A firm that rents inspection equipment to grid and railway operators needs a wheeled robot that patrols outdoor substations on its own. It stops at set points and reads meters, switches and hot joints with a zoom camera and a thermal imager, so that nobody has to walk between live equipment. Hirers change every few weeks. Units travel in vans, bump off kerbs and get washed down, and the firm's own fitters repair them between hires. Paths are concrete or compacted gravel, in strong electric fields.

The robot must charge at the firm's present docks: two flat pads, 30 mm square, with centres 40 mm apart and 140 mm above the ground, for 36 V packs at 10 A. A dock may stand 5° askew.

The maker has the usual shop and suppliers of a robot builder: castings, composites, machining, plastics, sheet work, forgings, rubber, gears, electronics and coatings.

| Need | Target or limit |
|---|---|
| Volume | 100 a year |
| Length, width, height in any pose | 1,050, 700, 1,300 mm |
| Mass | 110 kg |
| Speed | 1 m/s |
| Path in which it turns round | 1.2 m wide |
| Slope to climb and hold | 20° |
| Step | 40 mm |
| Emergency stop from full speed | 0.5 m |
| Transport shock | 3 g |
| Patrol on one charge | 5 h at 300 W |
| Camera height | at least 850 mm |
| View | all round without end; 25° down to 80° up |
| Any change of view | 5 s |
| Return to a stored aim | 0.2° |
| Cameras | 1 kg together |
| Weather | rain and hose spray |
| Battery change | one person, 10 min, robot on its wheels |

# The design

## Turning round between live bays

The 1.2 m path settles the steering, and the view height settles the mast.

| Choice | Option | Result |
|---|---|---|
| Steering | Car type, 35° lock, 468 mm wheelbase | Outer corner sweeps a 2.3 m circle: loses |
| | **Sides driven apart, fixed wheels** | Shell turns in 1.03 m |
| View height | Lifting mast | Another axis and seal, and the limits don't need it |
| | **Fixed pedestal** | Lenses at 974 and 981 mm, top at 1,172 mm |
| Head drives | Planetary gear | Needs a brake on each axis to hold an aim |
| | **Worm gear** | Lead angle atan(1/16) = 3.6°, so it locks itself |
| Shell | Moulded or laminated | Needs large tools, and a conductive layer against the fields |
| | **Welded aluminium sheet** | No tools; conducts; can be dressed and repainted |

Fixed wheels scrub when the robot turns, so I keep the wheelbase (468 mm) close to the track (442 mm).

## What each wheel must push

At the 110 kg limit each wheel carries 270 N on a radius of 0.125 m.

- Climbing 20°: 110 × 9.81 × sin 20° × 0.125 / 4 = 11.5 N m.
- Turning on dry concrete, friction 0.7: 0.7 × 270 × 468/644 × 0.125 = 17 N m.
- Stopping at 1.6 m/s² down 20°: 110 × (1.6 + 3.36) × 0.125 / 4 = 17 N m.
- A 40 mm step: the rear wheels push with friction 0.5, which takes 17 N m each. The front wheels then need about 13 N m.

A 200 W, 3,000 rpm servo motor with a 35 to 1 right-angle reducer gives 0.64 × 35 × 0.9 = 20 N m and 1.12 m/s. Its spring brake holds 0.6 × 35 / 0.9 = 23 N m, as the reducer's friction helps it.

The reducer carries no wheel load. Each axle runs in two 6004 bearings in a milled block. In a 3 g landing on two wheels, 1,620 N acts 38 mm outboard of the outer bearing: 61 N m on a 20 mm shaft, or 78 MPa, where stainless 303 yields at 190 MPa or more. Solid tyres can't puncture.

## Aiming two cameras and holding them there

Both cameras hang in pods from one yoke, so one pan and one tilt axis serve them. Each axis has a stepper, a 2 to 1 belt and a 60-tooth worm wheel. The carrier of the worm slides on dowels, and a set screw sets 0.03 to 0.05 mm of backlash. At a 30 mm pitch radius that is under 0.1°. An absolute encoder sits on each output shaft.

| Axis | Needs | Has |
|---|---|---|
| Pan | 11.8 kg, all taken at 0.2 m, to 60°/s in 0.25 s: 2.0 N m, plus seal drag | 6 N m |
| Tilt | 6.3 kg, all taken 80 mm off the axis: 4.9 N m, plus seal drag | 6 N m |
| Wiper | 0.9 N at 42 mm, friction 1: 0.04 N m | 0.06 N m |
| Charging slide | two poles at 22 N: 44 N | 100 N |

The masses are estimates, and whether the tilt's spare 1.1 N m covers seals and ramps has to be measured. At 3 g the head, 10 kg about 0.19 m above the spindle's shoulder, pulls on its neck with about 56 N m. An M20 × 1.5 nut inside the head clamps it on the spindle's 45/30 mm shoulder with 8 kN, which keeps the joint shut up to 65 N m. Preload set by torque can fall a quarter short, which leaves 49 N m, so the nut's torque has to be raised before release.

A slip ring under the hollow spindle lets the pan turn without end. The tilt cable lies still in its shaft and winds into a flat spiral at the shaft's end, so it bends and never twists. Each pane has a wiper and a foil heater.

## A dry room above an open bay

An 8 mm base plate carries the drives and battery. Eight 205 mm posts lift a 3 mm tray, the sealed floor of the electronics room. Four more posts carry the pan unit, so the head doesn't load the shell. The bay below is open and drains; its motors, battery and actuator are sealed units.

Except at two lugs behind the front riser, both shells stand 1.5 mm off the frame on rubber, which takes up welding scatter. A strap bonds the upper shell to the tray. Work in strong fields has to be tested, as head and pods have plastic covers.

The battery is 36 V, 50 Ah: 1,800 Wh / 300 W = 6 h. Motor cables rise through sealing grommets in the tray. Only the leads of the ground sensor and the charging slide are exposed, under the robot.

The stop button makes the drivers ramp down within 0.7 s. After 1 s a delayed contact cuts the drives' power and sets the brakes.

## Meeting a crooked dock

Two silver-plated poles, 40 mm apart and 139 mm up, ride on a slide under the base plate and come 46 mm past the rear wall. Each is sprung over 5 mm; a dock 5° askew uses 40 × tan 5° = 3.5 mm.

## Materials and processes at 100 a year

| Pieces | Material | Process and what it asks |
|---|---|---|
| Shells, doors, drum | 5052-H32, 2 mm | Laser, bend, roll, weld, paint: flat blanks, rolled corners |
| Tray, brackets | 5052-H32 | Laser, bend |
| Base plate | 6061, 8 mm | Cut, drill, ream, tap |
| Posts | 6061 hexagon | Saw, tap |
| Bearing blocks, head housing, yoke, worm carriers | 6061 | Milling: rounded pocket corners |
| Hubs, rims, pan housing, neck | 6061 | Turning |
| Axles, pan spindle, tilt shaft | Stainless 303 | Turning, milled keyways |
| Worms | 42CrMo4 | Turn, harden, grind |
| Pod tubes | 6063-T6 | One extrusion for both sides |
| Pod caps, side covers | ASA | Moulding: draft, even walls; left and right alike, so each tool makes 200 a year |
| Nose cap, brow, top cover, button cup | PA12 | Powder printing, one of each per robot |
| Dock carrier, battery runners | Acetal | Milling, sawing |

Motors, reducers, bearings, worm wheels, lidar, cameras, slip ring and battery are bought.

## Building it, and turning it round between hires

The drives are built first and bolted up from below. Then come the charging slide, wheels, lower shell, tray, upper shell, lidar, pan unit and pedestal. The head is lowered with its right side open, so that its nut and plug can be reached; the pods and battery follow.

In service, the battery slides out through the rear wall on two runners. A rear door opens to fuses and drivers, a side door to computer and radios. A drive comes out downward with the robot on stands. The lidar slides out forward once the brow is off.

## Check against the brief

| Target | Verdict |
|---|---|
| Volume | Met: only three small moulding tools and an extrusion die, no press tools |
| Size | Met: 956 mm with poles out, 598 mm over the stop button, 1,172 mm at the worst tilt |
| Mass | To be weighed: budget 80 kg, and the pieces may add up to 92 kg |
| Speed | Met on the level: 1.12 m/s, or 1 m/s once capped. Missed down slopes, where the cap lies below 1 m/s: the buyer has to be asked |
| Turning | Met: 1.03 m |
| Slope | Met in torque: 11.5 of 20 N m; wet grip to be tested |
| Step | To be tested; 92 mm clear under the drives |
| Emergency stop | 0.39 m by 1.12² / (2 × 1.6), which leaves relay and drivers under 0.1 s to react; to be tested, also on wet slopes |
| Shock | To be tested |
| Patrol | Met: 6 h with a new battery, and 5 h until it has lost a sixth of its capacity |
| Camera height | Met: 907 mm at 30° down |
| View | Met: endless, −30° to +90°, to be cut to +80°. All four antennas are low ones, 671 mm high at the top, as rods of 985 and 825 mm would stand in the picture to the rear. Each is 66 mm wide, on holes at least 78 mm apart. At 25° down to the rear the lens is 917 mm high and 371 mm from the far edge of the last antenna, where the line of sight is still 917 − 371 × tan 25° = 744 mm high. Wide pictures show deck and antennas at their lower edge. The antennas' radio range has to be tested |
| Change of view | Met: 105° of tilt in 3.5 s, half a turn of pan in 3 s, plus ramps |
| Stored aim | To be tested; backlash under 0.1° |
| Cameras | Met: 0.66 kg fitted, torque worked for 1 kg |
| Weather | To be tested by spray |
| Dock | Met in height and skew: 3.5 of 5 mm travel; parking within 10 mm sideways to be tested. The 10 A run on 2.5 mm² leads fused at 15 A; the docks' charging voltage must suit the battery, and is to be asked for |
| Battery change | To be timed: 18 kg, six screws and a plug |

Weak spots that stay open:
- There is no suspension, so a wheel can lift on rough ground. If it loses grip on gravel, one axle has to rock.
- At the full 90° up, the yoke passes the head by less than 1 mm, so the tilt has to end at the brief's 80°.
- The battery has no heater, so it can't be charged in frost. It needs one if the buyer's docks see frost.

## Tipping downhill

Brakes that drop at speed down 20° come near the torque that would tip the robot, by estimate 23 against 28 N m at each wheel. So the computer has to lower the top speed evenly with the slope, from 1 m/s on the level to 0.25 m/s down 20°; this cap isn't in the model yet. The centre of gravity, by estimate 380 mm high and 220 mm behind the front axle, must rise 7 mm there before the robot tips over. At 0.25 m/s neither the brakes nor the stop's ramp can lift it by more than 0.25² / (2 × 9.81) = 3 mm. On the level 1.12 m/s is worth 64 mm, and 59 mm tips it, so there only the brakes' limited torque keeps it down: the cap has to start at 1 m/s, worth 51 mm. Before release the cap has to be checked against the weighed centre of gravity and tested.

design.py (build123d, millimetres) builds the pieces and their assembly, and ends with product, the parts list, where each made piece names the folder of its shop programs. Its other words: bodies: what moves as one, the first standing still; joins: how the copies of a body hold; joints: a tree, each at 0 in the pose drawn; stops: copies that meet at the end of a range; couples: gears, screws, belts and cables; rolls: how it runs on the floor; springs: their two ends; cables: drawn only; order: each copy with the way it comes from, and how far; show: about six seconds of the product at work; along: threaded on before the wire is fixed; yearly: how many are made in a year; spec: the ratings, loads, sizes and flows of such a product; drives: what moves each axis; tools: tool points with their payload; unit: two parts of one bought reducer or screw. Part 1 of 6:

FILE: design.py
"""Wheeled substation inspection robot: skid-steered chassis, welded two-tier shell, lidar, and a pan-tilt head with two camera pods."""

import math
from functools import cache

from build123d import *


# ---------------------------------------------------------------- main sizes (x forward, y left)
TYRE_D, TYRE_W, WHEELBASE, TRACK = 250, 58, 468, 442
AXLE_X, AXLE_Z = WHEELBASE / 2, TYRE_D / 2
PAN_X, TILT_Z = 183, 985
PAN_POSE, TILT_POSE = -90, 13
PITCH = {1.6: 0.35, 2: 0.4, 2.5: 0.45, 3: 0.5, 4: 0.7, 5: 0.8, 6: 1, 8: 1.25}  # ISO coarse threads
CLEAR = {1.6: 1.8, 2: 2.4, 2.5: 2.9, 3: 3.4, 4: 4.5, 5: 5.5, 6: 6.6, 8: 9}  # clearance holes
CLINCH = {3: (4.2, 6.3, 1.5), 4: (5.4, 7.9, 2)}  # self-clinching nuts: hole, body, height
CENTRE_DEPTH = 3  # of the 60 degree centre holes that shafts keep
LEAD_IN, TIGHT, PLAY = 0.5, 0.01, 0.02  # chamfer; bearing seats over size; sliding seats under size
EDGE_BREAK = 0.3  # on cut edges that a hand meets, where a piece is too large to be tumbled

# Shells
SKIN, FRAME_T = 2, 3
SHELL_HOLE, SHELL_GAP = 5.5, 1.5  # for M4, and all round the frame: room for the scatter of a welded shell
WELL_NUT = (8, 11, 11)  # hole, flange, length; its rubber flange fills SHELL_GAP and its body follows the screw
SEALING_WASHER = (8, 4.1, 0.8)  # outside, bore, thickness
GASKET_T, GASKET_GAP, STOP_R = 3, 2, 2.75  # foam, free and squeezed; the stops that the screws clamp through
CORNER_FRONT, CORNER_REAR, CORNER_Y = 276, -365, 215  # centres of the corners of both tiers
UPPER_R, LOWER_R = 75, 80
UPPER_Y, LOWER_Y = CORNER_Y + UPPER_R, CORNER_Y + LOWER_R
UPPER_X, RISER_X, NOSE_X = CORNER_FRONT + UPPER_R, CORNER_FRONT + LOWER_R, 459
SKIRT_Z, SEAM_Z, TRIM_H, DECK_Z = 162, 371, 8, 630
DECK_FLAT, DECK_R, DECK_HOLE = 130, 680, 204  # the crown is flat under pedestal and antennas
ARCH_R, ARCH_Z, ARCH_CORNER = 132, 123, 6
FENDER_Z, FENDER_SLOPE, CHIN_Z = 362, 19.5, 228
FENDER_TAB = (86, 173, 26)  # from, to, height
SLOT_W, SLOT_TOP, SLOT_BACK = 70, 346, 397
NICHE_Y, LIP_X = 67, 368  # the lips that carry the brow
COVER_T = 3
BROW_Z0, BROW_Z1, BROW_X, BROW_FALL = 465, 625, 453, 7
BROW_SCREWS = [(361, 613), (361, 528)]
NOSE_TOP, NOSE_R = 366, 14
NOSE_SCREWS = [(370, 350), (437, 315)]
ARCH_SCREWS, SKIRT_SCREWS = [(-358, 264), (-AXLE_X, 264), (AXLE_X, 264)], [(-94, 176), (94, 176), (366, 176)]
UPPER_SCREWS = [(-327, 402), (-101, 402), (131, 402), (262, 402), (-236, 480), (-23, 480), (189, 480)]
FRONT_SCREWS = [(y, 478) for y in (-206, -116, 116, 206)]
RISER_SCREW_Y, RISER_SCREW_Z = 206, 354
SONAR_HOLE, SONAR_BROW_Z, SONAR_BOSS = 16.3, 578, 5
SONAR_Y, SONAR_NOSE_Z, SONAR_UPPER_Z = (-200, -88, 88, 200), 263, 541
SONAR_REAR_Y = (-200, 200)
BUTTON_X, BUTTON_Z, BUTTON_PITCH, RECESS_H, RECESS_DEPTH, STOP_TRAVEL = 72, 450, 48, 38, 24, 5
ANTENNA_X, ANTENNA_Y, MODEM_AT, PUCK_AT = -175, 109, (-253, -114), (-275, 122)  # low antennas, 66 wide and at least 78 apart, under the cameras' view
SOCKET_X, SOCKET_Z = 425, 250
BAY_W, BAY_H, BAY_Z, BAY_LAP = 164, 172, 266, (18, 12)  # rear opening for the battery, and its door's overlap
BAY_SCREWS = [(i * (BAY_W + BAY_LAP[0]) / 2, j * 65) for i in (-1, 1) for j in (-1, 1)]
RESET_Y, RESET_Z = -150, 320
MAIN_Y, MAIN_Z, MAIN_BODY, MAIN_STUD = 135, 306, (48, 36), (8, 24, 14)  # the main switch in the rear wall; its studs: diameter, length, offset
DOOR_SIZE, DOOR_Z, DOOR_LAP = (340, 170), 497, 20  # rear opening to fuses, drivers and power board
SIDE_DOOR_SIZE, SIDE_DOOR_X, SIDE_DOOR_Z = (320, 140), 95, 510  # left opening to computer, network, radios, slip ring and the lidar's screws
EARTH_STUD, EARTH_Y, EARTH_Z, EARTH_X = (5, 12), 202, 455, -380  # the strap that bonds the upper shell: its studs in the rear wall and in the tray
EARTH_WASHER, EARTH_LUG, EARTH_NUT = (10, 5.3, 1), (5.3, 9.5, 1, 6.7, 22), (8, 4.7)  # the lug: hole, ring, thickness, sleeve, reach

# Wheel: z runs outward along the axle from the bearing block's inner face
BLOCK_Y = 140
RIM_Z0 = TRACK / 2 - TYRE_W / 2 - BLOCK_Y
RIM_Z1 = RIM_Z0 + TYRE_W
RIM_R, BEAD_R, BARREL_R, BARREL_T, WEB_Z, DISH_Z, DISH_R = 96, 89, 83, 3.5, 94, 102, 37
SPOKES, WINDOW_AT, WINDOW_R, WINDOW_CORNER = 5, 88, 41, 4.5
WHEEL_PCD, HUB_PILOT = 54, 34
TYRE_STRETCH = 3.5  # its bore is this much under the rim's seat, in radius
WHEEL_POSE = (16, 16, 40, 40)

# Pedestal
DRUM_D, DRUM_Z0, DRUM_Z1, PEDESTAL_Z, CAP_CHAMFER = 220, 634.5, 793, 804, 10
CAP_Z0, CAP_SCREW_R, CAP_SEAT_Z = 790, 101, 794
DRUM_SCREW_Z, DRUM_SCREW_ANGLE = (705, 641), -18
NECK_D, NECK_Z0, NECK_Z1 = 105, 783, 813
NECK_SEAL, CAP_RECESS = (90, 110, 12), (122, 184, 9)  # bore, outside, width; from, to, depth
UPSTAND_D, UPSTAND_Z, NECK_EAVE_Z = 100, 805.5, 806  # the neck overhangs a rim on the cap, which keeps rain and grit off the seal
COLLAR_D, COLLAR_Z1 = DRUM_D - 2 * (SKIN + SHELL_GAP), 650  # the deck's collar, inside the drum

HEAD_TOP_R, HEAD_BELLY, HEAD_FOOT, HEAD_CORNER = 72, (79, -55), 68, 16
HEAD_FLOOR = NECK_Z1 - TILT_Z
HEAD_HALF, HEAD_WALL, FLOOR_T, ARM_SLOT, SLOT_FLOOR = 45, 5, 14, 28, -23
SLOT_CORNER, SLOT_FLARE = 3, (-10, 76)  # the flare of the cheeks is a 45 degree cone: its centre in y, its radius at the slot
DOME = [(0, 0, 0), (8, 2, 6), (15, 8, 17), (21, 19, 27), (24.5, 30, 33), (26, 37, 37)]  # side cover: height, inset from its rim, inset at its foot
COVER_SCREWS = [(0, 66), (0, HEAD_FLOOR + 7), *[(s * x, y) for s in (-1, 1) for x, y in ((68, -8), (72, -93))]]
HATCH_Y, HATCH_W, HATCH_H, HATCH_SCREW, TAPPING_L = -114, 44, 32, (17.5, 11.5), 9.5
HATCH_T, HATCH_HOLE = 1.5, (24, 16, 3)
HATCH_FLOOR = DOME[-1][0] - HATCH_T - GASKET_GAP

# Tilting part: x forward, y left, z up from the tilt axis
ARM_W, ARM_R, YOKE_Z0, YOKE_RIM, YOKE_Z1 = 26, 21, 80, 85, 90
BOX_L, BOX_W, BOX_CORNER, BOX_FRONT_H, BOX_FALL = 164, 124, 16, 54, 5
BOX_SCREWS = [(x, y) for x in (-75, 75) for y in (-37, 37)]
LID_SCREWS = [(x, y) for x in (-19, 19) for y in (-116, -76, 76, 116)]
WING_W, WING_Y, PAD_Y = 56, 135, 97
POD_Y, POD_Z, POD_W, POD_H, POD_CHAMFER, POD_FILLET = 135, 7, 108, 124, 17, 14
TUBE_X0, TUBE_X1, POD_FRONT = -66, 100, 137
PANE_W, PANE_H, PANE_T = 92, 112, 3
PANE_SCREW_Z, LENS_Z, LENS_D, RING_D = 47, -18, 46, 56
WIPER_AT, WIPER_HUB, BLADE_L = (-32, -42), (12, 7.5), 52
REAR_DOME = [(0, 0), (14, 0.9), (27, 4), (37, 10.5), (44, 21)]  # rear cap: height, inset
PORTS = [(y, z) for y in (-41, 41) for z in (-25, 25)]  # of the tube, for the tie rods that hold both caps
HOOD_GAP, HOOD_TOP_Y, HOOD_OUT, HOOD_IN, HOOD_LOW = 12, 42, (68, 44), (-60, 57), -18
HOOD_FRONT, HOOD_REAR = 167, -106
HOOD_SCREWS = [(x, y) for x in (-48, 80) for y in (-24, 24)]
POD_SCREWS = [(x, y) for x in (-19, 19) for y in (-29, -9)]

POD_WALL, POD_ROOF, POD_CABLE_Y, CAP_FACE = 3, 6, -19, 3.5
GATE_FLAT = (18, 4.5)  # on each cap's top, under the sun hood
CAP_DEPTH, REAR_DEPTH = POD_FRONT - TUBE_X1 - GASKET_GAP, REAR_DOME[-1][0]
PORT_BORE, PORT_SLIT, PORT_STOP, NUT_WELL, TIE_ROD = 3.5, 2.4, 4, 4.2, 185
SLED_X, SLED_TOP, SLED_SCREWS, CAMERA_SCREWS = (-56, 95), -41, [(-46, -25), (-46, 25)], [(50, 0), (80, 0)]
ZOOM_Z, PANE_WASHER, GLAND_D = -11, 0.5, 4.6  # the zoom lens lies in the wiper's sweep; the bore that squeezes an O-ring 3 x 1
HEATER, DESICCANT = (54, 46, 0.3), (30, 10)  # foil ring behind each pane; capsule in each rear cap
WIPER_SWEEP, BLADE_ROCK, WIPER_Z, WIPER_MOTOR_L, GLAND_DEPTH = 85, 0.4, 2, 33, 2  # the blade rocks as far as its lip gives
# The arm is a leaf spring: bent LEAF_FREE further than it sits, it presses the middle of the blade on the pane with 0.9 N
LEAF_W, LEAF_T, LEAF_KNEE, LEAF_FALL, LEAF_FREE, LEAF_REACH, LEAF_SCREW = 4, 0.4, 9, 3, 6, 33, 4
EAR_L, EAR_H, BLADE_PIN, PIN_DROP, HOLDER_H = 6, 5.6, 2, 3.5, 4  # the leaf's ears, and the blade's holder between them
MOUNT_REACH, MOUNT_ANGLE, MOUNT_H, MOUNT_BOSS, MOUNT_T, N20_SCREW = 11, -45, 7.5, 2.5, 1.5, 4.5  # the wiper motor's plate, on two bosses in the cap
DOG_HUB, DOG_T, DOG_FINGER, DOG_Z = 12, 5, (4, 13), 3.9  # its finger (width, reach) meets one boss when the wiper is parked
WIPER_FLAT, DOG_FLAT = 1, 4  # the shaft's flats: their radius, and the length of the dog's, which ends below the O-ring
WIPER_BOARD, WIPER_BOARD_X, WIPER_PLUGS = (70, 28), -12, {"camera": (19, 8), "motor": (14, -8), "heater": (-10.5, -9.5)}
ARM_SCREW_X, ARM_PILOT, ARM_BORE = 14.5, 16, 12
ARM_SEAL, ARM_KEY_L = (35, 4), 16  # outside and width of the seal in each face of the arm, which covers the keyway
HUB_UNIT, HUB_UNIT_X, HUB_EAR, HUB_SCREW_SINK, MIC_AT = (66, 24, 14), 50, 5, 2, (-28, 28)  # video switch, audio encoder and microphone in the top box

# Frame
BASE_Z0, BASE_Z1, BASE_REAR, BASE_FRONT, BASE_Y = 172, 180, -430, 378, 180
GUARD_X, GUARD_FOOT_Y, GUARD_Z, GUARD_LIP_Z, GUARD_SCREWS = 368, 144, 280, 256, [(x, 160) for x in (-330, -150, 0, 150, 330)]
GUARD_WINDOW = (170, 76)  # between the wheels
TRAY_Z0, TRAY_REAR, FLANGE_Z = 385, -345, 492
TRAY_Z1 = TRAY_Z0 + FRAME_T
FLANGE_WINDOWS, WINDOW_Z = [(-325, -165), (-145, 8), (140, 255)], (412, 470)  # from x, to x; the left flange is cut down from the second one on, for the side door
TRAY_GAP, SEAL_LIP, SEAL_W = 10, 1.5, 36  # from tray to wall; how far the foam frame overlaps the wall, and its width
BASE_WINDOWS = [(315, 0, 60, 280), (183, 0, 100, 56), (-45, 0, 230, 76),  # x, y, length, width
                *[(x, side * y, length, width) for side in (-1, 1) for x, y, length, width in ((0, 236, 170, 84), (-38, 106, 244, 68), (-383, 110, 70, 76))]]
POST_AF, TOWER = 17, (72, 45)
TOWER_POSTS = [(PAN_X + x, y) for x in (-TOWER[0], TOWER[0]) for y in (-TOWER[1], TOWER[1])]
REAR_POSTS = [(x, y) for x in (-180, -320) for y in (-110, 110)]
LUG_X, LUG_W = 334, 16
# The battery is a drawer: its keel runs between two runners, its front foot slides under two keepers, and two screws hold its rear foot
BATTERY, BATTERY_REAR, BATTERY_FOOT, BATTERY_PLUG_Z = (450, 150, 160), -365, 3.5, 300
RUNNER, RUNNER_X, RUNNER_Y, RUNNER_SINK, RUNNER_SCREWS = (510, 20, 6), -170, 55, 2.8, (-410, -250, -90, 70)
BATTERY_Z, BATTERY_FRONT = BASE_Z1 + RUNNER[2], BATTERY_REAR + BATTERY[0]
BATTERY_SCREWS, KEEPERS = [(BATTERY_REAR - 13, y) for y in (-RUNNER_Y, RUNNER_Y)], [(BATTERY_FRONT + 9, y) for y in (-20, 20)]
LIDAR_X, LIDAR_Z, LIDAR_W, LIDAR_H, LIDAR_AXIS = 290, 372, 120, 185, 386
STRIP, STRIP_SQUEEZE, LIDAR_STRIP = 10, 3, (20, 90)  # foam strips that close the lidar's niche
LIDAR_SCREWS = [(y, z) for y in (-25, 25) for z in (410, 470)]
LIDAR_RIM_Z, LIDAR_RIM_ANGLE = LIDAR_Z + 12, 45
PROBE_X, PROBE_TILT, PROBE, PROBE_SCREWS = 386, 15, (62, 58, 32), [(358, -18), (358, 18)]  # ground sensor under the nose
PROBE_PLUG, PROBE_PLUG_X, PROBE_SOCKET = (12, 52), -24, (8, 6)  # its plug hangs through the bracket

# Charging slide: it hangs under the base plate, and its z runs down from there
DOCK_STROKE, RAIL_X, CARRIAGE_X, ROD_X, ROD_PINS, ROD_Z = 50, (-425, -330), -355, -345, 155, 26
RAIL_SCREWS = [-415, -390, -365, -340]
CARRIER_X, CARRIER_Z, CARRIER_W = (-431, -335), (13, 42), 68
POLE_Y, POLE_Z, POLE_HEAD, POLE_D, POLE_GUIDE, POLE_TRAVEL = 20, 33, (18, 5), 8, 30, 5
POLE_LUG = (4.3, 8.5, 0.8, 4.9, 18.3)  # ring terminal: hole, ring, thickness, sleeve, reach
POLE_SPRING = {"wire": 1, "outer": 11, "active_coils": 4.5, "free_length": 22, "fitted_length": 16}  # 12 N, and 22 N pushed home

# Bought units on the tray: size, then where each copy stands. Fuses and drivers stand at the rear door, computer, network and radios at the side door
UNITS = {
    "Servo driver": ((100, 64, 28), [(-150, -215), (-150, 215), (-280, -215), (-280, 215)]),
    "Computer": ((170, 120, 54), [(-20, 110)]),
    "Radio": ((80, 110, 30), [(130, 212)]),
    "Satellite receiver": ((60, 40, 22), [(-30, 215)]),
    "Modem": ((60, 40, 22), [(230, 212)]),
    "Network switch": ((80, 56, 26), [(135, 120)]),
    "Inertial unit": ((40, 40, 22), [(40, 0)]),
    "Converter": ((100, 64, 32), [(-120, -45)]),
    "Contactor": ((64, 44, 56), [(-275, 66)]),
    "Precharge unit": ((50, 30, 30), [(-190, 15)]),
    "Safety relay": ((70, 24, 70), [(-240, -76)]),
    "Bus block": ((80, 36, 30), [(-170, 66)]),
    "Charge inlet": ((60, 36, 30), [(-345, -80)]),
}
EAR, PLUG_H = 10, 8
POWER_BOARD, POWER_BOARD_AT, AXIS_BOARD, BOARD_T, BOARD_LIFT = (150, 84), (-318, -10), (64, 44), 1.6, 8
POWER_PLUGS = {"supply": (64, 0), "computer": (52, 33), "network": (34, 33), "sensors": (16, 33), "stop": (-2, 33), "logic": (-20, 33), "control": (-52, 33),
               "head": (54, -33), "relay": (28, -33), "rod": (-2, -33), "coil": (-18, -33), "drives": (-36, -33), "release": (-56, -33)}
AXIS_PLUGS = {"bus": (-12, -16), "motor": (12, -16), "encoder": (0, 16)}
MOTOR_Y = BLOCK_Y - 31
BATTERY_GROMMETS, CHARGE_GROMMET, CHARGE_BORES = [(-388, MAIN_Y), (-388, 105)], (-388, -125), ((0, -4.5), (0, 4.5))
SOCKET_GROMMET = (-352, -146)
GROMMETS = [(x, y) for x in (-AXLE_X, AXLE_X) for y in (-MOTOR_Y, MOTOR_Y)] + BATTERY_GROMMETS + [SOCKET_GROMMET]
SENSOR_GROMMETS, SENSOR_BORES = [(300, -150), (300, 150), (-300, -160), (-300, 160)], ((0, -4), (0, 4), (4.5, 0))

# Wheel drive
BLOCK_W, BLOCK_L, BLOCK_LOW, BLOCK_TOP = 66, 58, -33, BASE_Z0 - AXLE_Z
BLOCK_FLANGE = (124, 13)  # its screws go in from below, so that a drive comes out on its own
BLOCK_SCREWS, BLOCK_DOWELS = [(x, z) for x in (-52, 52) for z in (10, 30)], [(-28, 20), (28, 20)]
DOWEL_SLOT = (6, 5.05)  # in the base plate a block's inner dowel has a reamed hole, and its outer one a slot, which takes up the scatter of their distance
BEARING_Z, SEAL_Z, COLLAR_Z, AXLE_END, HUB_END = (3, 37), 51, 62, 104, 106
REDUCER, REDUCER_TOP, MOTOR_W, MOTOR_L, FLANGE_PCD, WHEEL_RATIO = 62, 105, 60, 128, 70, 35
AXLE_KEYS = ((5, 5, 20, 3, 16, -20), (6, 6, 25, 3.5, 20, 81))  # width, height, length, depth, shaft, place

# Worm drive of pan and tilt: the wheel turns about z, the worm lies along x
MODULE, WHEEL_TEETH, WORM_PD, WORM_L, WHEEL_FACE, WHEEL_HUB = 1, 60, 16, 24, 10, 16
BACKLASH, WORM_SHIM = 0.04, 0.5  # the mesh is set to 0.03 to 0.05, under 0.1 degree; the shim is chosen to leave the worm no end float
WORM_Y = -(MODULE * WHEEL_TEETH + WORM_PD) / 2
MOUNT_Z, CARRIER_HALF, CHEEK_X, CARRIER_TOP = -25, 35, 24, 15
CARRIER_SCREWS = [(-14, WORM_Y - 5), (14, WORM_Y - 5)]
# The carrier slides into mesh on two dowels: the end of one slot is its pivot, and a set screw in the other sets the backlash
CARRIER_DOWELS, DOWEL, MESH_TRAVEL, MESH_SCREW_Z = [(-29.5, WORM_Y - 5), (29.5, WORM_Y - 5)], (4, 14), 4, MOUNT_Z + 4
PLATE_SCREWS = [(WORM_Y + y, z) for y in (-11, 11) for z in (-17, 11)]
PULLEY_TEETH, BELT_C, PULLEY_X = (40, 20), 39.5, 42  # GT2 belt, 140 long
STEPPER_Y, NEMA_HOLES = WORM_Y - BELT_C, 15.5  # NEMA 17
SEAT_D, SHAFT_KEY, KEY_Z = 25, (8, 7, 18, 4), 5
SLIDE_R, RING_SCREW_Z, RING_FLAT = (SEAT_D - PLAY) / 2, 14, (6, 11.5)  # where wheel and encoder ring slide on; the width and radius of the flat that clocks the ring
READER_R, READER_SCREW = 49.3, 14

# Pan
PAN_PLATE_Z0, PAN_PLATE_Z1, PAN_PLATE_D = 700, 710, COLLAR_D - 1
PAD_R, PAD_W, PAD_LEAD = DRUM_D / 2 - SKIN - 0.3, 10, 1.5  # the drum meets the plate at two pads only
PAN_WINDOWS = [(0, 76, 76, 34), (-78, 0, 34, 52), (78, 0, 34, 52)]  # x, y, length, width
PAN_WHEEL_Z = PAN_PLATE_Z0 + MOUNT_Z
PAN_BEARING_Z, PAN_TOP, PAN_FLANGE_PCD, PAN_SPIGOT = (712, 755), 781, 88, 70
SPINDLE_Z0, SPINDLE_BORE, STUB_D, NECK_PILOT, NECK_SCREW, NECK_SET_Z, NECK_SET_HOLE = 652, 12, 30, 50, 27, 809.5, 5.2
# A nut inside the head clamps floor and neck on the spindle's shoulder: 30 N m give 8 kN, and the head stays seated up to 65 N m (3.6 g)
HEAD_THREAD, HEAD_WASHER, HEAD_NUT, SPINDLE_Z1 = (20, 1.5), (37, 21, 3), (30, 10), 843
NECK_LEAD, SPINDLE_BUSH = 5, 8  # the slip ring's lead, and the length of the bush that turns it with the spindle
NECK_PLUG, NECK_SOCKET, NECK_SOCKET_AT = (9.5, 26), (9, 0.5, 4), (50, -124)  # the plug passes the spindle's bore; the socket's thread, and how far it stands out of the head's web
SLIP_Z, SLIP_POST, ROTOR_D, ROTOR_SLEEVE = 650, 44, 7.8, 8  # a soft sleeve drives the slip ring, so that its rotor floats
PAN_BOARD_Y, PAN_CABLE_HOLES = -77, [(-52, -68), (52, -68)]

# Tilt
CHEEK_Z, BOSS_Z, BOSS_R, TILT_BORE, RIB_Y, WEB_Z0 = 19, 35.5, 24, 37 - TIGHT, -62, 14
TRACK_D, TRACK_Z, SHOULDER_D, SHOULDER_Z = 27, 27, 35.5, 15  # the seals run on the shaft's thick middle, and stop on shoulders that its key and the arm's seals pass
TILT_WHEEL_Z, RING_Z, SHAFT_BORE = CHEEK_Z - MOUNT_Z, -39, 12
TILT_BOARD_Y, WEB_HOLE, WEB_WINDOW = -92, (-46, -132), (68, 36)  # the window leaves room for the head's nut and its spanner
VENT, VENT_AT = (6, 0.75, 10, 4.5), (46, -37)  # membrane vent under the head's floor: thread, pitch, flats, height
# The cameras' cable lies still in shaft and arm. A reel on the shaft's end leads it into a flat spiral, which takes the tilt by bending alone
SHAFT_Z0, TILT_CABLE, CABLE_BEND, SPIRAL_Z, SPIRAL_R = RING_Z - 20, 4, 3.4, -64.5, 45
REEL_R, REEL_H, REEL_FLANGE, REEL_WEB, REEL_SCREW = 31, 9, (46, 2), 3, 9.25
CLIP_REACH, CLIP_W, CLIP_T, CLIP_POST = 10, 10, 1.2, 40  # the P-clip that holds the spiral's outer end, and its standoff
CLIP_AT = SPIRAL_R - CLIP_REACH, -50

# ---------------------------------------------------------------- modelling helpers
UP = (Align.CENTER, Align.CENTER, Align.MIN)
DOWN = (Align.CENTER, Align.CENTER, Align.MAX)
SIDES = (-1, 1)


def at(point, normal=(0, 0, 1)):
    """A place whose z points along normal."""
    return Plane(origin=point, z_dir=normal).location


def polar(radius, angle):
    return radius * math.cos(math.radians(angle)), radius * math.sin(math.radians(angle))


def grid(x, y):
    return [(i * x, j * y) for i in SIDES for j in SIDES]


def board_holes(size):
    """In the corners, or at both ends of a narrow board."""
    return grid(size[0] / 2 - 4, size[1] / 2 - 4) if size[1] > 30 else [(side * (size[0] / 2 - 4), 0) for side in SIDES]


def door_screws(size):
    """Round an opening, in the middle of its door's overlap."""
    return [(i * (size[0] + DOOR_LAP) / 4, j * (size[1] + DOOR_LAP) / 2) for i in range(-2, 3) for j in (-1, 0, 1) if j or abs(i) == 2]


def ear_holes(size):
    """The two screws of a bought unit, in opposite ears."""
    return [(side * (size[0] + EAR) / 2, side * max(size[1] / 2 - 12, 0)) for side in SIDES]


def blind_hole(d, depth):
    """A drilled hole with its 140 degree point, down from the current locations."""
    point = d / 2 * math.tan(math.radians(20))
    add(Solid.revolve(Face(Wire.make_polygon([(0, 0, 0), (d / 2, 0, 0), (d / 2, 0, -depth), (0, 0, -depth - point)])), 360, Axis.Z), mode=Mode.SUBTRACT)


def through_hole(d, depth):
    Cylinder(d / 2, depth, align=DOWN, mode=Mode.SUBTRACT)


def tapped_hole(d, depth):
    """A blind thread; its tap drill goes three pitches deeper."""
    through_hole(d, depth)
    blind_hole(round(d - PITCH[d], 1), depth + 3 * PITCH[d])


def band(points, radius, height, z0=0):
    """The upright faces over a polyline with rounded corners; radius is one for all corners or one for each."""
    with BuildLine(Plane.XY.offset(z0), mode=Mode.PRIVATE) as line:
        FilletPolyline(*points, radius=radius)
    return Shell.extrude(line.wire(), (0, 0, height))


def sheet(faces, thickness):
    """Sheet metal on one side of these faces, with its edges square as a laser leaves them."""
    plates = [Solid.thicken(face, thickness) for face in faces]
    return plates[0].fuse(*plates[1:]).clean()


def wheel_seat(z, way):
    """The outline of a shaft's end from the worm wheel at z onward, with the groove for its circlip."""
    groove = z + way * WHEEL_HUB
    return [(SLIDE_R, groove), (11.95, groove), (11.95, groove + way * 1.3), (SLIDE_R, groove + way * 1.3)]


def centre_hole(z, way):
    """The outline of a centre hole in a shaft's end at z, from the axis outward."""
    return [(0, z + way * CENTRE_DEPTH), (CENTRE_DEPTH * math.tan(math.radians(30)), z)]


def keyway(width, length, depth, shaft_d, z):
    """A closed keyway on the +x side of a shaft along z."""
    with BuildSketch(Plane.YZ.offset(shaft_d / 2 - depth), mode=Mode.PRIVATE) as slot:
        with Locations((0, z)):
            SlotOverall(length, width, rotation=90)
    return Solid.extrude(slot.sketch.face(), (shaft_d, 0, 0))


def folded(plane, line, thickness, length, inside=1):
    """A strip bent along a mid line that is drawn on plane, with inside radii of so many thicknesses."""
    with BuildSketch(plane, mode=Mode.PRIVATE) as section:
        with BuildLine():
            FilletPolyline(*line, radius=(inside + 0.5) * thickness)
        trace(line_width=thickness)
    return Solid.extrude(section.sketch.clean().face(), plane.z_dir * length)


def ring_flat(z):
    """The flat for an encoder ring's set screw, on the +x side of a shaft along z."""
    with Locations((RING_FLAT[1], 0, z)):
        Box(SEAT_D, SEAT_D, RING_FLAT[0], align=(Align.MIN, Align.CENTER, Align.CENTER), mode=Mode.SUBTRACT)


def lead_in_bore(d, length):
    """A bore about the current locations, with a chamfer at each mouth."""
    r, half = d / 2, length / 2
    outline = [(0, -half), (r + LEAD_IN, -half), (r, LEAD_IN - half), (r, half - LEAD_IN), (r + LEAD_IN, half), (0, half)]
    add(Solid.revolve(Face(Wire.make_polygon([(x, 0, z) for x, z in outline])), 360, Axis.Z), mode=Mode.SUBTRACT)


def fender_z(x):
    return FENDER_Z - (x - CORNER_FRONT) * math.tan(math.radians(FENDER_SLOPE))


FENDER_PLANE = Plane(origin=(CORNER_FRONT, 0, FENDER_Z), x_dir=(1, 0, 0)).rotated((0, FENDER_SLOPE, 0))
CHIN_PLANE = Plane(origin=(NOSE_X, 0, CHIN_Z), x_dir=(-1, 0, -1), z_dir=(1, 0, -1))


# ---------------------------------------------------------------- shells
def side_profile(points):
    """A prism across the whole robot over an outline in x and z."""
    return Solid.extrude(Face(Wire.make_polygon([(x, -2 * LOWER_Y, z) for x, z in points])), (0, 4 * LOWER_Y, 0))


def both_sides(half):
    """A plan line from its left half, which runs from the front to the rear."""
    return [(x, -y) for x, y in half] + half[::-1]


def wheel_arches():
    """What is cut from the lower wall's foot, in side view."""
    with BuildSketch(mode=Mode.PRIVATE) as arches:
        with Locations((-AXLE_X, ARCH_Z), (AXLE_X, ARCH_Z)):
            Circle(ARCH_R)
        with Locations((0, SKIRT_Z)):
            Rectangle(2 * NOSE_X, 2 * SKIRT_Z, align=(Align.CENTER, Align.MAX))
        fillet([v for v in arches.vertices() if abs(v.X) < NOSE_X - 1 and v.Y > SKIRT_Z - 1], ARCH_CORNER)
    return arches.sketch


@cache
def lower_wall_as_bent():
    rear, chin_x = CORNER_REAR - LOWER_R, NOSE_X - (CHIN_Z - SKIRT_Z)
    half = [(SLOT_BACK, SLOT_W / 2), (NOSE_X, SLOT_W / 2), (NOSE_X, LOWER_Y), (rear, LOWER_Y)]
    radii = [2 * SKIN, LOWER_R, LOWER_R]
    outline = side_profile([(rear - 1, SKIRT_Z), (chin_x, SKIRT_Z), (NOSE_X + 1, CHIN_Z + 1), (NOSE_X + 1, fender_z(NOSE_X + 1)), (CORNER_FRONT, FENDER_Z), (CORNER_FRONT, SEAM_Z), (rear - 1, SEAM_Z)])
    with BuildPart() as wall:
        add(sheet(outline.intersect(band(both_sides(half), radii + radii[::-1], DECK_Z)).faces(), -SKIN))
        with BuildSketch(Plane.XZ):
            add(wheel_arches())
            with Locations(*ARCH_SCREWS, *SKIRT_SCREWS):
                Circle(SHELL_HOLE / 2)
        extrude(amount=LOWER_Y, both=True, mode=Mode.SUBTRACT)
        with Locations(*NOSE_SONARS, *REAR_SONARS):
            through_hole(SONAR_HOLE, SKIN)
        with Locations(SOCKET, RESET):
            through_hole(16.3, SKIN)  # M16 panel threads
        with Locations(MAIN_SWITCH):
            through_hole(22.3, SKIN)  # M22 panel thread
        with BuildSketch(Plane(BAY)):
            RectangleRounded(BAY_W, BAY_H, 5)
            with Locations(*BAY_SCREWS):
                Circle(CLINCH[4][0] / 2)
        extrude(amount=-SKIN, mode=Mode.SUBTRACT)
    return wall.part


@cache
def make_lower_wall():
    """Its foot and the wheel arches lie open to the hand: both their edges are broken."""
    rear = CORNER_REAR - LOWER_R
    with BuildPart(mode=Mode.PRIVATE) as skirt:
        with BuildSketch(Plane.XY.offset(SKIRT_Z)):
            with Locations(((NOSE_X + rear) / 2, 0)):
                RectangleRounded(NOSE_X - rear, 2 * LOWER_Y, LOWER_R)
                RectangleRounded(NOSE_X - rear - 2 * SKIN, 2 * (LOWER_Y - SKIN), LOWER_R - SKIN, mode=Mode.SUBTRACT)
        extrude(amount=SEAM_Z - SKIRT_Z)
        with BuildSketch(Plane.XZ):
            add(wheel_arches())
        extrude(amount=LOWER_Y, both=True, mode=Mode.SUBTRACT)
        as_cut = skirt.part
        chamfer([edge for face in skirt.faces() if face.normal_at().Z < -0.3 for edge in face.edges() if edge.length > SKIN + 0.1], EDGE_BREAK)
    with BuildPart() as wall:
        add(lower_wall_as_bent())
        add(as_cut - skirt.part, mode=Mode.SUBTRACT)
    return wall.part


@cache
def make_battery_door():
    with BuildPart() as door:
        with BuildSketch():
            RectangleRounded(BAY_W + 2 * BAY_LAP[0], BAY_H + 2 * BAY_LAP[1], 10)
            with Locations(*BAY_SCREWS):
                Circle(SHELL_HOLE / 2, mode=Mode.SUBTRACT)
        extrude(amount=SKIN)
    return door.part


@cache
def make_riser():
    """The strip between the fender and the seam."""
    foot = SKIN * math.tan(math.radians(FENDER_SLOPE))  # its inner edge stands on the slope
    outline = side_profile([(CORNER_FRONT, FENDER_Z), (RISER_X + 1, fender_z(RISER_X + 1) + foot), (RISER_X + 1, SEAM_Z), (CORNER_FRONT, SEAM_Z)])
    line = [(0, LOWER_Y), (RISER_X, LOWER_Y), (RISER_X, -LOWER_Y), (0, -LOWER_Y)]
    with BuildPart() as riser:
        add(sheet(outline.intersect(band(line, LOWER_R, DECK_Z)).faces(), -SKIN))
        with Locations(*RISER_SCREWS):
            through_hole(SHELL_HOLE, SKIN)
    return riser.part


def nose_face(plane, rear):
    """Where a slanted plane crosses the room inside the nose."""
    with BuildPart(mode=Mode.PRIVATE) as room:
        with BuildSketch():
            with Locations((NOSE_X / 2 - SKIN, 0)):
                RectangleRounded(NOSE_X, 2 * (LOWER_Y - SKIN), LOWER_R - SKIN)
            with Locations((rear, 0)):
                Rectangle(NOSE_X, 2 * LOWER_Y, align=(Align.MIN, Align.CENTER), mode=Mode.INTERSECT)
        extrude(amount=DECK_Z)
    return plane.to_local_coords(room.part.intersect(Face.make_rect(2000, 2000, plane)).faces()[0])


@cache
def make_fender():
    """Lies on FENDER_PLANE. Two tabs, bent up from the middle, carry the nose cap."""
    run = math.cos(math.radians(FENDER_SLOPE))
    tab_x0, tab_x1, tab_h = FENDER_TAB
    with BuildPart() as fender:
        with BuildSketch():
            add(nose_face(FENDER_PLANE, CORNER_FRONT + 2))
            Ellipse(LOWER_R / run - 14, LOWER_Y - 14, mode=Mode.SUBTRACT)
            with Locations((tab_x0 - 3, 0)):
                Rectangle(NOSE_X, 2 * (NICHE_Y + SKIN), align=(Align.MIN, Align.CENTER), mode=Mode.SUBTRACT)
        extrude(amount=-SKIN)
        for side in SIDES:
            with BuildSketch(Plane.YZ.offset(tab_x0)):
                with BuildLine():
                    FilletPolyline((side * (NICHE_Y + 2 * SKIN), -SKIN / 2), (side * (NICHE_Y - SKIN / 2), -SKIN / 2), (side * (NICHE_Y - SKIN / 2), tab_h), radius=1.5 * SKIN)
                trace(line_width=SKIN)
            extrude(amount=tab_x1 - tab_x0, dir=(1, 0, 0))
        with Locations(*[FENDER_PLANE.location.inverse() * place * Pos(0, 0, -COVER_T) for place in NOSE_CAP_SCREWS]):
            through_hole(CLINCH[3][0], SKIN)
    return fender.part


@cache
def make_chin():
    """Lies on CHIN_PLANE, left of the slot; the right one is the same plate turned over."""
    with BuildPart() as chin:
        with BuildSketch():
            add(nose_face(CHIN_PLANE, NOSE_X - (CHIN_Z - SKIRT_Z)))
            with Locations((0, SLOT_W / 2 + SKIN)):
                Rectangle(2 * NOSE_X, LOWER_Y, align=(Align.CENTER, Align.MIN), mode=Mode.INTERSECT)
            with Locations((0, SLOT_W / 2)):
                Rectangle(14, 10, mode=Mode.SUBTRACT)  # clears the bend into the slot
        extrude(amount=-SKIN)
    return chin.part


def under_deck():
    """All that lies below the deck's underside."""
    top, radius, wide = DECK_Z - SKIN, DECK_R - SKIN, UPPER_Y + 10
    edge = top - radius + math.sqrt(radius**2 - (wide - DECK_FLAT) ** 2)
    with BuildPart(mode=Mode.PRIVATE) as room:
        with BuildSketch(Plane.YZ):
            with BuildLine():
                Line((-DECK_FLAT, top), (DECK_FLAT, top))
                for side in SIDES:
                    TangentArc((side * DECK_FLAT, top), (side * wide, edge), tangent=(side, 0))
                Polyline((-wide, edge), (-wide, 0), (wide, 0), (wide, edge))
            make_face()
        extrude(amount=2 * NOSE_X, both=True)
    return room.part.solid()


@cache
def make_upper_wall():
    rear, foot = CORNER_REAR - UPPER_R, SEAM_Z - TRIM_H / 2
    half = [(LIP_X, NICHE_Y), (UPPER_X, NICHE_Y), (UPPER_X, UPPER_Y), (rear, UPPER_Y)]
    radii = [SKIN, UPPER_R, UPPER_R]
    with BuildPart() as wall:
        add(sheet(under_deck().intersect(band(both_sides(half), radii + radii[::-1], DECK_Z, foot)).faces(), -SKIN))
        with Locations((UPPER_X, 0, foot), (UPPER_X, 0, BROW_Z1 - 6 + (BROW_Z0 + 10 - foot))):  # the lips end inside the brow
            Box(60, 2 * (NICHE_Y + SKIN), 2 * (BROW_Z0 + 10 - foot), mode=Mode.SUBTRACT)
        with Locations(*[at((x, side * UPPER_Y, z), (0, side, 0)) for x, side, z in SIDE_SCREWS]):
            through_hole(SHELL_HOLE, SKIN)
        with Locations(*[place * Pos(0, 0, -COVER_T) for place in BROW_SCREW_PLACES]):
            through_hole(CLINCH[3][0], SKIN)
        with Locations(*[at((UPPER_X, y, z), (1, 0, 0)) for y, z in FRONT_SCREWS]):
            through_hole(SHELL_HOLE, SKIN)
        for place, size in DOORS:
            with BuildSketch(Plane(place)):
                RectangleRounded(*size, 12)
                with Locations(*door_screws(size)):
                    Circle(CLINCH[4][0] / 2)
            extrude(amount=-SKIN, mode=Mode.SUBTRACT)
        with Locations(EARTHS[0]):
            through_hole(EARTH_STUD[0], SKIN)
        with Locations(*UPPER_SONARS):
            through_hole(SONAR_HOLE, SKIN)
        with BuildSketch(Plane(CUP)):
            SlotCenterToCenter(BUTTON_PITCH, RECESS_H)
        extrude(amount=SKIN, mode=Mode.SUBTRACT)
    return wall.part


def door_outline(size, hole):
    with BuildSketch(mode=Mode.PRIVATE) as outline:
        RectangleRounded(size[0] + 2 * DOOR_LAP, size[1] + 2 * DOOR_LAP, 10)
        with Locations(*door_screws(size)):
            Circle(hole / 2, mode=Mode.SUBTRACT)
    return outline.sketch.face()


def door(size):
    with BuildPart() as plate:
        extrude(door_outline(size, SHELL_HOLE), amount=SKIN, dir=(0, 0, 1))
    return plate.part


def door_gasket(size):
    with BuildPart() as gasket:
        with BuildSketch():
            add(door_outline(size, 8))
            RectangleRounded(*size, 12, mode=Mode.SUBTRACT)
        extrude(amount=GASKET_T)
    return gasket.part


@cache
def make_door():
    return door(DOOR_SIZE)


@cache
def make_door_gasket():
    return door_gasket(DOOR_SIZE)


@cache
def make_side_door():
    return door(SIDE_DOOR_SIZE)


@cache
def make_side_door_gasket():
    return door_gasket(SIDE_DOOR_SIZE)


@cache
def make_deck():
    with BuildPart(mode=Mode.PRIVATE) as plan:
        with BuildSketch(Plane.XY.offset(SEAM_Z)):
            with Locations(((CORNER_FRONT + CORNER_REAR) / 2, 0)):
                RectangleRounded(CORNER_FRONT - CORNER_REAR + 2 * UPPER_R, 2 * UPPER_Y, UPPER_R)
        extrude(amount=DECK_Z)
        add(under_deck(), mode=Mode.INTERSECT)
    with BuildPart() as deck:
        add(sheet([face for face in plan.faces() if face.normal_at().Z > 0.9], SKIN))
        top = [edge for face in deck.faces() if face.normal_at().Z > 0.9 for edge in face.edges()]
        chamfer([edge for face in deck.faces() if abs(face.normal_at().Z) < 0.5 for edge in face.edges() if edge in top], EDGE_BREAK)
        with Locations((PAN_X, 0, DECK_Z)):
            through_hole(DECK_HOLE, SKIN)
        with Locations(*ANTENNAS, MODEM_PUCK, PUCK):
            through_hole(16.3, SKIN)  # N-type bulkhead
    return deck.part


@cache
def make_deck_collar():
    """About the pan axis. Welded all round from inside, it keeps water from the deck's hole, and hangs the deck on the drum."""
    with BuildPart() as collar:
        with Locations((0, 0, DECK_Z)):
            add(tube(COLLAR_D, COLLAR_D - 2 * SKIN, COLLAR_Z1 - DECK_Z))
        with Locations(*radial(COLLAR_D / 2, DRUM_SCREW_Z[1])):
            through_hole(WELL_NUT[0], 2 * SKIN)
    return collar.part


@cache
def make_brow():
    """The hood over the lidar."""
    half = NICHE_Y + COVER_T
    top = Plane(origin=(UPPER_X, 0, BROW_Z1)).rotated((0, BROW_FALL, 0))
    with BuildPart(mode=Mode.PRIVATE) as room:
        with BuildSketch(Plane.XY.offset(BROW_Z0)):
            with Locations((BROW_X - half - 50, 0)):
                SlotCenterToCenter(100, 2 * NICHE_Y)
        extrude(amount=BROW_Z1 - BROW_Z0 + 20)
        split(bisect_by=top.offset(-COVER_T), keep=Keep.BOTTOM)
        with Locations(BROW_SONAR):
            Cylinder(17, SONAR_BOSS + 5, align=DOWN, mode=Mode.SUBTRACT)  # flat seat for the sensor's nut
    with BuildPart() as brow:
        with BuildSketch(Plane.XY.offset(BROW_Z0)):
            with Locations((BROW_X - half - 50, 0)):
                SlotCenterToCenter(100, 2 * half)
        extrude(amount=BROW_Z1 - BROW_Z0 + 20)
        split(bisect_by=top, keep=Keep.BOTTOM)
        fillet(brow.faces().sort_by(Axis.Z)[-1].edges(), 2)
        add(room.part, mode=Mode.SUBTRACT)
        split(bisect_by=Plane.YZ.offset(UPPER_X))
        with Locations(*[(UPPER_X, side * NICHE_Y, BROW_Z0) for side in SIDES]):  # clears the lips' bends
            Box(2.2, 2.2, BROW_Z1 - BROW_Z0 - 4, rotation=(0, 0, 45), align=UP, mode=Mode.SUBTRACT)
        with Locations(BROW_SONAR):
            Cylinder(11, SONAR_BOSS + 2, align=DOWN)
            through_hole(SONAR_HOLE, SONAR_BOSS + 7)
        with Locations(*BROW_SCREW_PLACES):
            through_hole(CLEAR[3], COVER_T + 1)
    return brow.part


@cache
def make_nose_cap():
    """The shelf under the lidar, with the arch of the slot."""
    half, length = NICHE_Y + COVER_T, NOSE_X - RISER_X
    arch = Plane.YZ.offset(NOSE_X)
    with BuildPart(mode=Mode.PRIVATE) as room:
        with BuildSketch(Plane.XY.offset(CHIN_Z)):
            with Locations((RISER_X - COVER_T, 0)):
                RectangleRounded(2 * length, 2 * NICHE_Y, 8)
        extrude(amount=NOSE_TOP - COVER_T - CHIN_Z)
        with BuildSketch(arch):
            with Locations((0, SLOT_TOP - SLOT_W)):
                SlotCenterToCenter(SLOT_W, SLOT_W + 2 * COVER_T, rotation=90)
        extrude(amount=SLOT_BACK - COVER_T - NOSE_X, mode=Mode.SUBTRACT)
    with BuildPart() as cap:
        with BuildSketch(Plane.XY.offset(CHIN_Z)):
            with Locations((RISER_X, 0)):
                RectangleRounded(2 * length, 2 * half, NOSE_R)
        extrude(amount=NOSE_TOP - CHIN_Z)
        fillet(cap.faces().sort_by(Axis.Z)[-1].edges(), 3)
        add(room.part, mode=Mode.SUBTRACT)
        with BuildSketch(arch):
            with Locations((0, SLOT_TOP - SLOT_W)):
                SlotCenterToCenter(SLOT_W, SLOT_W, rotation=90)
        extrude(amount=SLOT_BACK - NOSE_X, mode=Mode.SUBTRACT)
        split(bisect_by=Plane.YZ.offset(RISER_X + 0.3))
        split(bisect_by=FENDER_PLANE.offset(0.3))
        with Locations(*[FENDER_PLANE.location * Pos(130, side * NICHE_Y) for side in SIDES]):  # clears the tabs' bends
            Box(96, 2.8, 2.8, rotation=(45, 0, 0), mode=Mode.SUBTRACT)
        with Locations(*NOSE_CAP_SCREWS):
            through_hole(CLEAR[3], COVER_T + 1)
    return cap.part


@cache
def make_button_cup():
    """The recess for stop and power button; its flange is bonded behind the wall."""
    with BuildPart() as cup:
        with BuildSketch():
            SlotCenterToCenter(BUTTON_PITCH, RECESS_H + 24)
        extrude(amount=-COVER_T)
        with BuildSketch():
            SlotCenterToCenter(BUTTON_PITCH, RECESS_H + 2 * COVER_T)
        extrude(amount=-RECESS_DEPTH - COVER_T)
        with BuildSketch():
            SlotCenterToCenter(BUTTON_PITCH, RECESS_H)
        extrude(amount=-RECESS_DEPTH, mode=Mode.SUBTRACT)
        with Locations(*[(side * BUTTON_PITCH / 2, 0, -RECESS_DEPTH) for side in SIDES]):
            through_hole(22.3, COVER_T)  # 22 mm push buttons
    return cup.part


# ---------------------------------------------------------------- frame
@cache
def make_base_plate():
    wall, thick = LOWER_Y - SKIN - SHELL_GAP, BASE_Z1 - BASE_Z0
    inner_dowels, outer_dowels = (grid(AXLE_X + dx, BLOCK_Y + dy) for dx, dy in BLOCK_DOWELS)
    with BuildPart() as plate:
        with BuildSketch(Plane.XY.offset(BASE_Z0)) as plan:
            with Locations(((BASE_FRONT + BASE_REAR) / 2, 0)):
                Rectangle(BASE_FRONT - BASE_REAR, 2 * BASE_Y)
            Rectangle(208, 2 * wall)  # out to the skirt between the wheels
            with Locations((BASE_FRONT, 0)):
                Rectangle(22, 2 * wall, align=(Align.MAX, Align.CENTER))  # and in front of them
            fillet(plan.vertices(), 4)
            with Locations(*grid(AXLE_X, MOTOR_Y)):
                RectangleRounded(REDUCER + 4, REDUCER + 4, 3, mode=Mode.SUBTRACT)
            for x, y, length, width in BASE_WINDOWS:
                with Locations((x, y)):
                    RectangleRounded(length, width, 15, mode=Mode.SUBTRACT)
            with Locations(*outer_dowels):
                SlotOverall(*DOWEL_SLOT, mode=Mode.SUBTRACT)
        extrude(amount=thick)
        with Locations((0, 0, BASE_Z1)):
            with Locations(*TOWER_POSTS, *REAR_POSTS):
                through_hole(CLEAR[8], thick)
            with Locations(*[(x * AXLE_X + dx, y * (BLOCK_Y + dy)) for x, y in CORNERS for dx, dy in BLOCK_SCREWS]):
                through_hole(6, thick)
            with Locations(*inner_dowels):
                through_hole(5 + PLAY, thick)
            with Locations(*BATTERY_SCREWS, *KEEPERS, *[(x, side * y) for x, y in GUARD_SCREWS for side in SIDES]):
                through_hole(6, thick)
            with Locations(*PROBE_SCREWS, (ROD_X + ROD_PINS, 0), *[(x, side * RUNNER_Y) for x in RUNNER_SCREWS for side in SIDES]):
                through_hole(4, thick)
            with Locations(*[(x, 0) for x in RAIL_SCREWS]):
                through_hole(3, thick)
        with Locations(*[at((x, side * wall, z), (0, side, 0)) for side in SIDES for x, z in SKIRT_SCREWS]):
            tapped_hole(4, 10)
    return plate.part


@cache
def make_wheel_guard():
    """The left one; it stiffens the base plate and carries the skirt."""
    half, wall = SKIN / 2, LOWER_Y - SKIN - SHELL_GAP
    line = [(GUARD_FOOT_Y, BASE_Z1 + half), (BASE_Y - half, BASE_Z1 + half), (BASE_Y - half, GUARD_Z - half), (wall - half, GUARD_Z - half), (wall - half, GUARD_LIP_Z)]
    with BuildPart() as guard:
        add(folded(Plane.YZ.offset(-GUARD_X), line, SKIN, 2 * GUARD_X))
        with Locations(*[(x, y, BASE_Z1 + SKIN) for x, y in GUARD_SCREWS]):
            through_hole(CLEAR[6], SKIN)
        with Locations(*[at((end * x, wall, z), (0, 1, 0)) for end in SIDES for x, z in ARCH_SCREWS[:2]]):
            through_hole(WELL_NUT[0], SKIN)
        with BuildSketch(Plane.XY.offset(GUARD_Z)):
            with Locations((0, (BASE_Y + wall) / 2)):
                RectangleRounded(*GUARD_WINDOW, 15)
        extrude(amount=-SKIN, mode=Mode.SUBTRACT)
    return guard.part


@cache
def make_battery_runner():
    with BuildPart() as runner:
        with Locations((RUNNER_X, 0)):
            Box(*RUNNER, align=UP)
        with Locations(*[(x, 0, RUNNER[2]) for x in RUNNER_SCREWS]):
            CounterBoreHole(CLEAR[4] / 2, 4, RUNNER_SINK, RUNNER[2])
        with Locations((BATTERY_SCREWS[0][0], 0, RUNNER[2])):
            through_hole(CLEAR[6], RUNNER[2])
    return runner.part

def post(length):
    with BuildPart() as bar:
        with BuildSketch():
            RegularPolygon(POST_AF / 2, 6, major_radius=False)
        extrude(amount=length)
        with Locations(at((0, 0, 0), (0, 0, -1)), at((0, 0, length))):
            tapped_hole(8, 20)
    return bar.part


@cache
def make_frame_post():
    return post(TRAY_Z0 - BASE_Z1)


@cache
def make_tower_post():
    return post(PAN_PLATE_Z0 - TRAY_Z1)


def inner_plan(inset):
    """The plan of the room in the upper shell, drawn in by inset."""
    radius = UPPER_R - SKIN - inset
    with BuildSketch(mode=Mode.PRIVATE) as plan:
        with Locations(((CORNER_FRONT + CORNER_REAR) / 2, 0)):
            RectangleRounded(CORNER_FRONT - CORNER_REAR + 2 * radius, 2 * (CORNER_Y + radius), radius)
    return plan.sketch.face()


@cache
def make_tray_seal():
    """Lies under the tray's edge; its lip wipes the upper shell and the lidar."""
    ahead = (Align.MIN, Align.CENTER)
    with BuildSketch(mode=Mode.PRIVATE) as opening:
        add(inner_plan(SEAL_W))
        with Locations((CORNER_FRONT - 8, 0)):
            Rectangle(LIDAR_W, LIDAR_W + 60, align=ahead, mode=Mode.SUBTRACT)
    with BuildPart() as seal:
        with BuildSketch():
            add(inner_plan(-SEAL_LIP))
            add(opening.sketch, mode=Mode.SUBTRACT)
            with Locations((LIDAR_X + SEAL_LIP, 0)):
                Rectangle(LIDAR_W, LIDAR_W - 2 * SEAL_LIP, align=ahead, mode=Mode.SUBTRACT)
            with Locations(*[(LUG_X, side * RISER_SCREW_Y) for side in SIDES]):
                Rectangle(LUG_W, LUG_W, mode=Mode.SUBTRACT)
        extrude(amount=2 * GASKET_T)
    return seal.part


@cache
def make_tray():
    """The floor of the dry room: it carries and cools the electronics, and holds the lidar. The upper shell is screwed to its flanges."""
    half = FRAME_T / 2
    side_y, front_x, mid = UPPER_Y - SKIN - SHELL_GAP, UPPER_X - SKIN - SHELL_GAP, TRAY_Z0 + half
    tab_y = (100, CORNER_Y - 1)
    with BuildPart() as tray:
        add(folded(Plane.YZ.offset(TRAY_REAR), [(half - side_y, FLANGE_Z), (half - side_y, mid), (side_y - half, mid), (side_y - half, FLANGE_Z)], FRAME_T, CORNER_FRONT - 1 - TRAY_REAR))
        with BuildSketch(Plane.XY.offset(TRAY_Z0)):
            add(inner_plan(TRAY_GAP))
            with Locations((CORNER_FRONT - 1, 0)):
                Rectangle(LIDAR_W, LIDAR_W + 8, align=(Align.MIN, Align.CENTER), mode=Mode.SUBTRACT)
        extrude(amount=FRAME_T, dir=(0, 0, 1))
        for y in (tab_y[1], -tab_y[0]):
            add(folded(Plane.XZ.offset(-y), [(front_x - TRAY_GAP - 1, mid), (front_x - half, mid), (front_x - half, FLANGE_Z)], FRAME_T, tab_y[1] - tab_y[0]))
        add(folded(Plane.XZ.offset(-LIDAR_W / 2), [(CORNER_FRONT - 2, mid), (LIDAR_X - half, mid), (LIDAR_X - half, FLANGE_Z)], FRAME_T, LIDAR_W))
        with BuildSketch(Plane.XZ.offset(side_y)):  # the button cup passes down through this notch
            with Locations((BUTTON_X, FLANGE_Z)):
                RectangleRounded(BUTTON_PITCH + RECESS_H + 30, 2 * (FLANGE_Z - BUTTON_Z + RECESS_H / 2 + 15), 6)
        extrude(amount=-FRAME_T, mode=Mode.SUBTRACT)
        with BuildSketch(Plane.XZ):
            for rear, front in FLANGE_WINDOWS:
                with Locations((rear, WINDOW_Z[0])):
                    RectangleRounded(front - rear, WINDOW_Z[1] - WINDOW_Z[0], 12, align=Align.MIN)
        extrude(amount=side_y, both=True, mode=Mode.SUBTRACT)
        with BuildSketch(Plane.XZ.offset(-side_y)):  # clears the side door
            with Locations((FLANGE_WINDOWS[1][0], WINDOW_Z[0])):
                RectangleRounded(NOSE_X, FLANGE_Z, 12, align=Align.MIN)
        extrude(amount=FRAME_T, mode=Mode.SUBTRACT)
        with Locations(EARTHS[1]):
            through_hole(EARTH_STUD[0], FRAME_T)
        with Locations((0, 0, TRAY_Z1)):
            with Locations(*TOWER_POSTS, *REAR_POSTS):
                through_hole(CLEAR[8], FRAME_T)
            with Locations(*GROMMETS, *SENSOR_GROMMETS, CHARGE_GROMMET):
                through_hole(20, FRAME_T)
            with Locations(*[(LUG_X, side * RISER_SCREW_Y) for side in SIDES]):
                through_hole(CLEAR[4], FRAME_T)
            with Locations(*UNIT_SCREWS):
                through_hole(CLINCH[4][0], FRAME_T)
            with Locations(POWER_BOARD_AT), Locations(*board_holes(POWER_BOARD)):
                through_hole(CLINCH[3][0], FRAME_T)
        with Locations(*[at((x, side * side_y, z), (0, side, 0)) for x, side, z in SIDE_SCREWS], *[at((front_x, y, z), (1, 0, 0)) for y, z in FRONT_SCREWS]):
            through_hole(WELL_NUT[0], FRAME_T)
        with Locations(*[at((LIDAR_X, y, z), (1, 0, 0)) for y, z in LIDAR_SCREWS]):
            through_hole(CLEAR[6] + 1, FRAME_T)  # room to level the lidar
    return tray.part


@cache
def make_riser_lug():
    """Hangs under the tray, and takes a screw through the riser."""
    rear, front, low = LUG_X - LUG_W / 2, RISER_X - SKIN, RISER_SCREW_Z - 7
    with BuildPart() as lug:
        with BuildSketch(Plane.XZ) as side:
            Polygon((rear, low), (front, low), (front, low + 14), (rear + LUG_W, low + 14), (rear + LUG_W, TRAY_Z0), (rear, TRAY_Z0), align=None)
            fillet(side.vertices().sort_by_distance((rear + LUG_W, low + 14, 0))[0], 4.5)
        extrude(amount=LUG_W / 2, both=True)
        with Locations(at((LUG_X, 0, TRAY_Z0)), at((front, 0, RISER_SCREW_Z), (1, 0, 0))):
            tapped_hole(4, 10)
    return lug.part


@cache
def make_probe_bracket():
    mid, (run, drop) = BASE_Z0 - FRAME_T / 2, polar(PROBE[0] + 12, PROBE_TILT)
    with BuildPart() as bracket:
        add(folded(Plane.XZ.offset(-PROBE[1] / 2), [(PROBE_SCREWS[0][0] - 10, mid), (PROBE_X, mid), (PROBE_X + run, mid - drop)], FRAME_T, PROBE[1]))
        with Locations(*[(x, y, BASE_Z0) for x, y in PROBE_SCREWS], *[PROBE_PLACE * Pos(0, side * 18) for side in SIDES]):
            through_hole(CLEAR[4], FRAME_T)
        with Locations(PROBE_PLACE * Pos(PROBE_PLUG_X, 0)):
            through_hole(PROBE_PLUG[0] + 2, FRAME_T)
    return bracket.part


@cache
def make_dock_carrier():
    (tip, tail), (low, top) = CARRIER_X, CARRIER_Z
    with BuildPart() as carrier:
        with BuildSketch(Plane.XY.offset(low)):
            with Locations(((tip + tail) / 2, 0)):
                RectangleRounded(tail - tip, CARRIER_W, 3)
        extrude(amount=top - low)
        with Locations((tip + POLE_GUIDE, 0, ROD_Z)):
            Box(tail - tip, CARRIER_W, top - low, align=(Align.MIN, Align.CENTER, Align.MIN), mode=Mode.SUBTRACT)
        with Locations((CARRIAGE_X, 0, ROD_Z)), Locations(*grid(7.5, 10)):  # miniature carriage, size 12
            through_hole(CLEAR[3], ROD_Z - low)
        with Locations((ROD_X, 0, ROD_Z)):
            through_hole(4, ROD_Z - low)
        with Locations(*[at((tip, side * POLE_Y, POLE_Z), (-1, 0, 0)) for side in SIDES]):
            CounterBoreHole(POLE_D / 2, POLE_SPRING["outer"] / 2 + 0.5, POLE_SPRING["fitted_length"] - POLE_TRAVEL, POLE_GUIDE)
    return carrier.part


@cache
def make_dock_pole():
    """A plunger; its z runs outward from its tail, which takes the lead."""
    (head_d, head_h), shank, neck = POLE_HEAD, POLE_D / 2 - 0.05, POLE_GUIDE + POLE_TRAVEL
    with BuildPart() as pole:
        with BuildSketch(Plane.XZ):
            Polygon((0, 0), (shank - LEAD_IN, 0), (shank, LEAD_IN), (shank, neck), (head_d / 2, neck), (head_d / 2, neck + head_h - 2), (head_d / 2 - 4, neck + head_h), (0, neck + head_h), align=None)
        revolve(axis=Axis.Z)
        with Locations(at((0, 0, 0), (0, 0, -1))):
            tapped_hole(4, 10)
    return pole.part


@cache
def make_pole_spring():
    return tube(POLE_SPRING["outer"], POLE_SPRING["outer"] - 2 * POLE_SPRING["wire"], POLE_SPRING["fitted_length"])


# ---------------------------------------------------------------- wheel drive
def tube(outer, inner, length):
    with BuildPart() as part:
        Cylinder(outer / 2, length, align=UP)
        Cylinder(inner / 2, length, align=UP, mode=Mode.SUBTRACT)
    return part.part
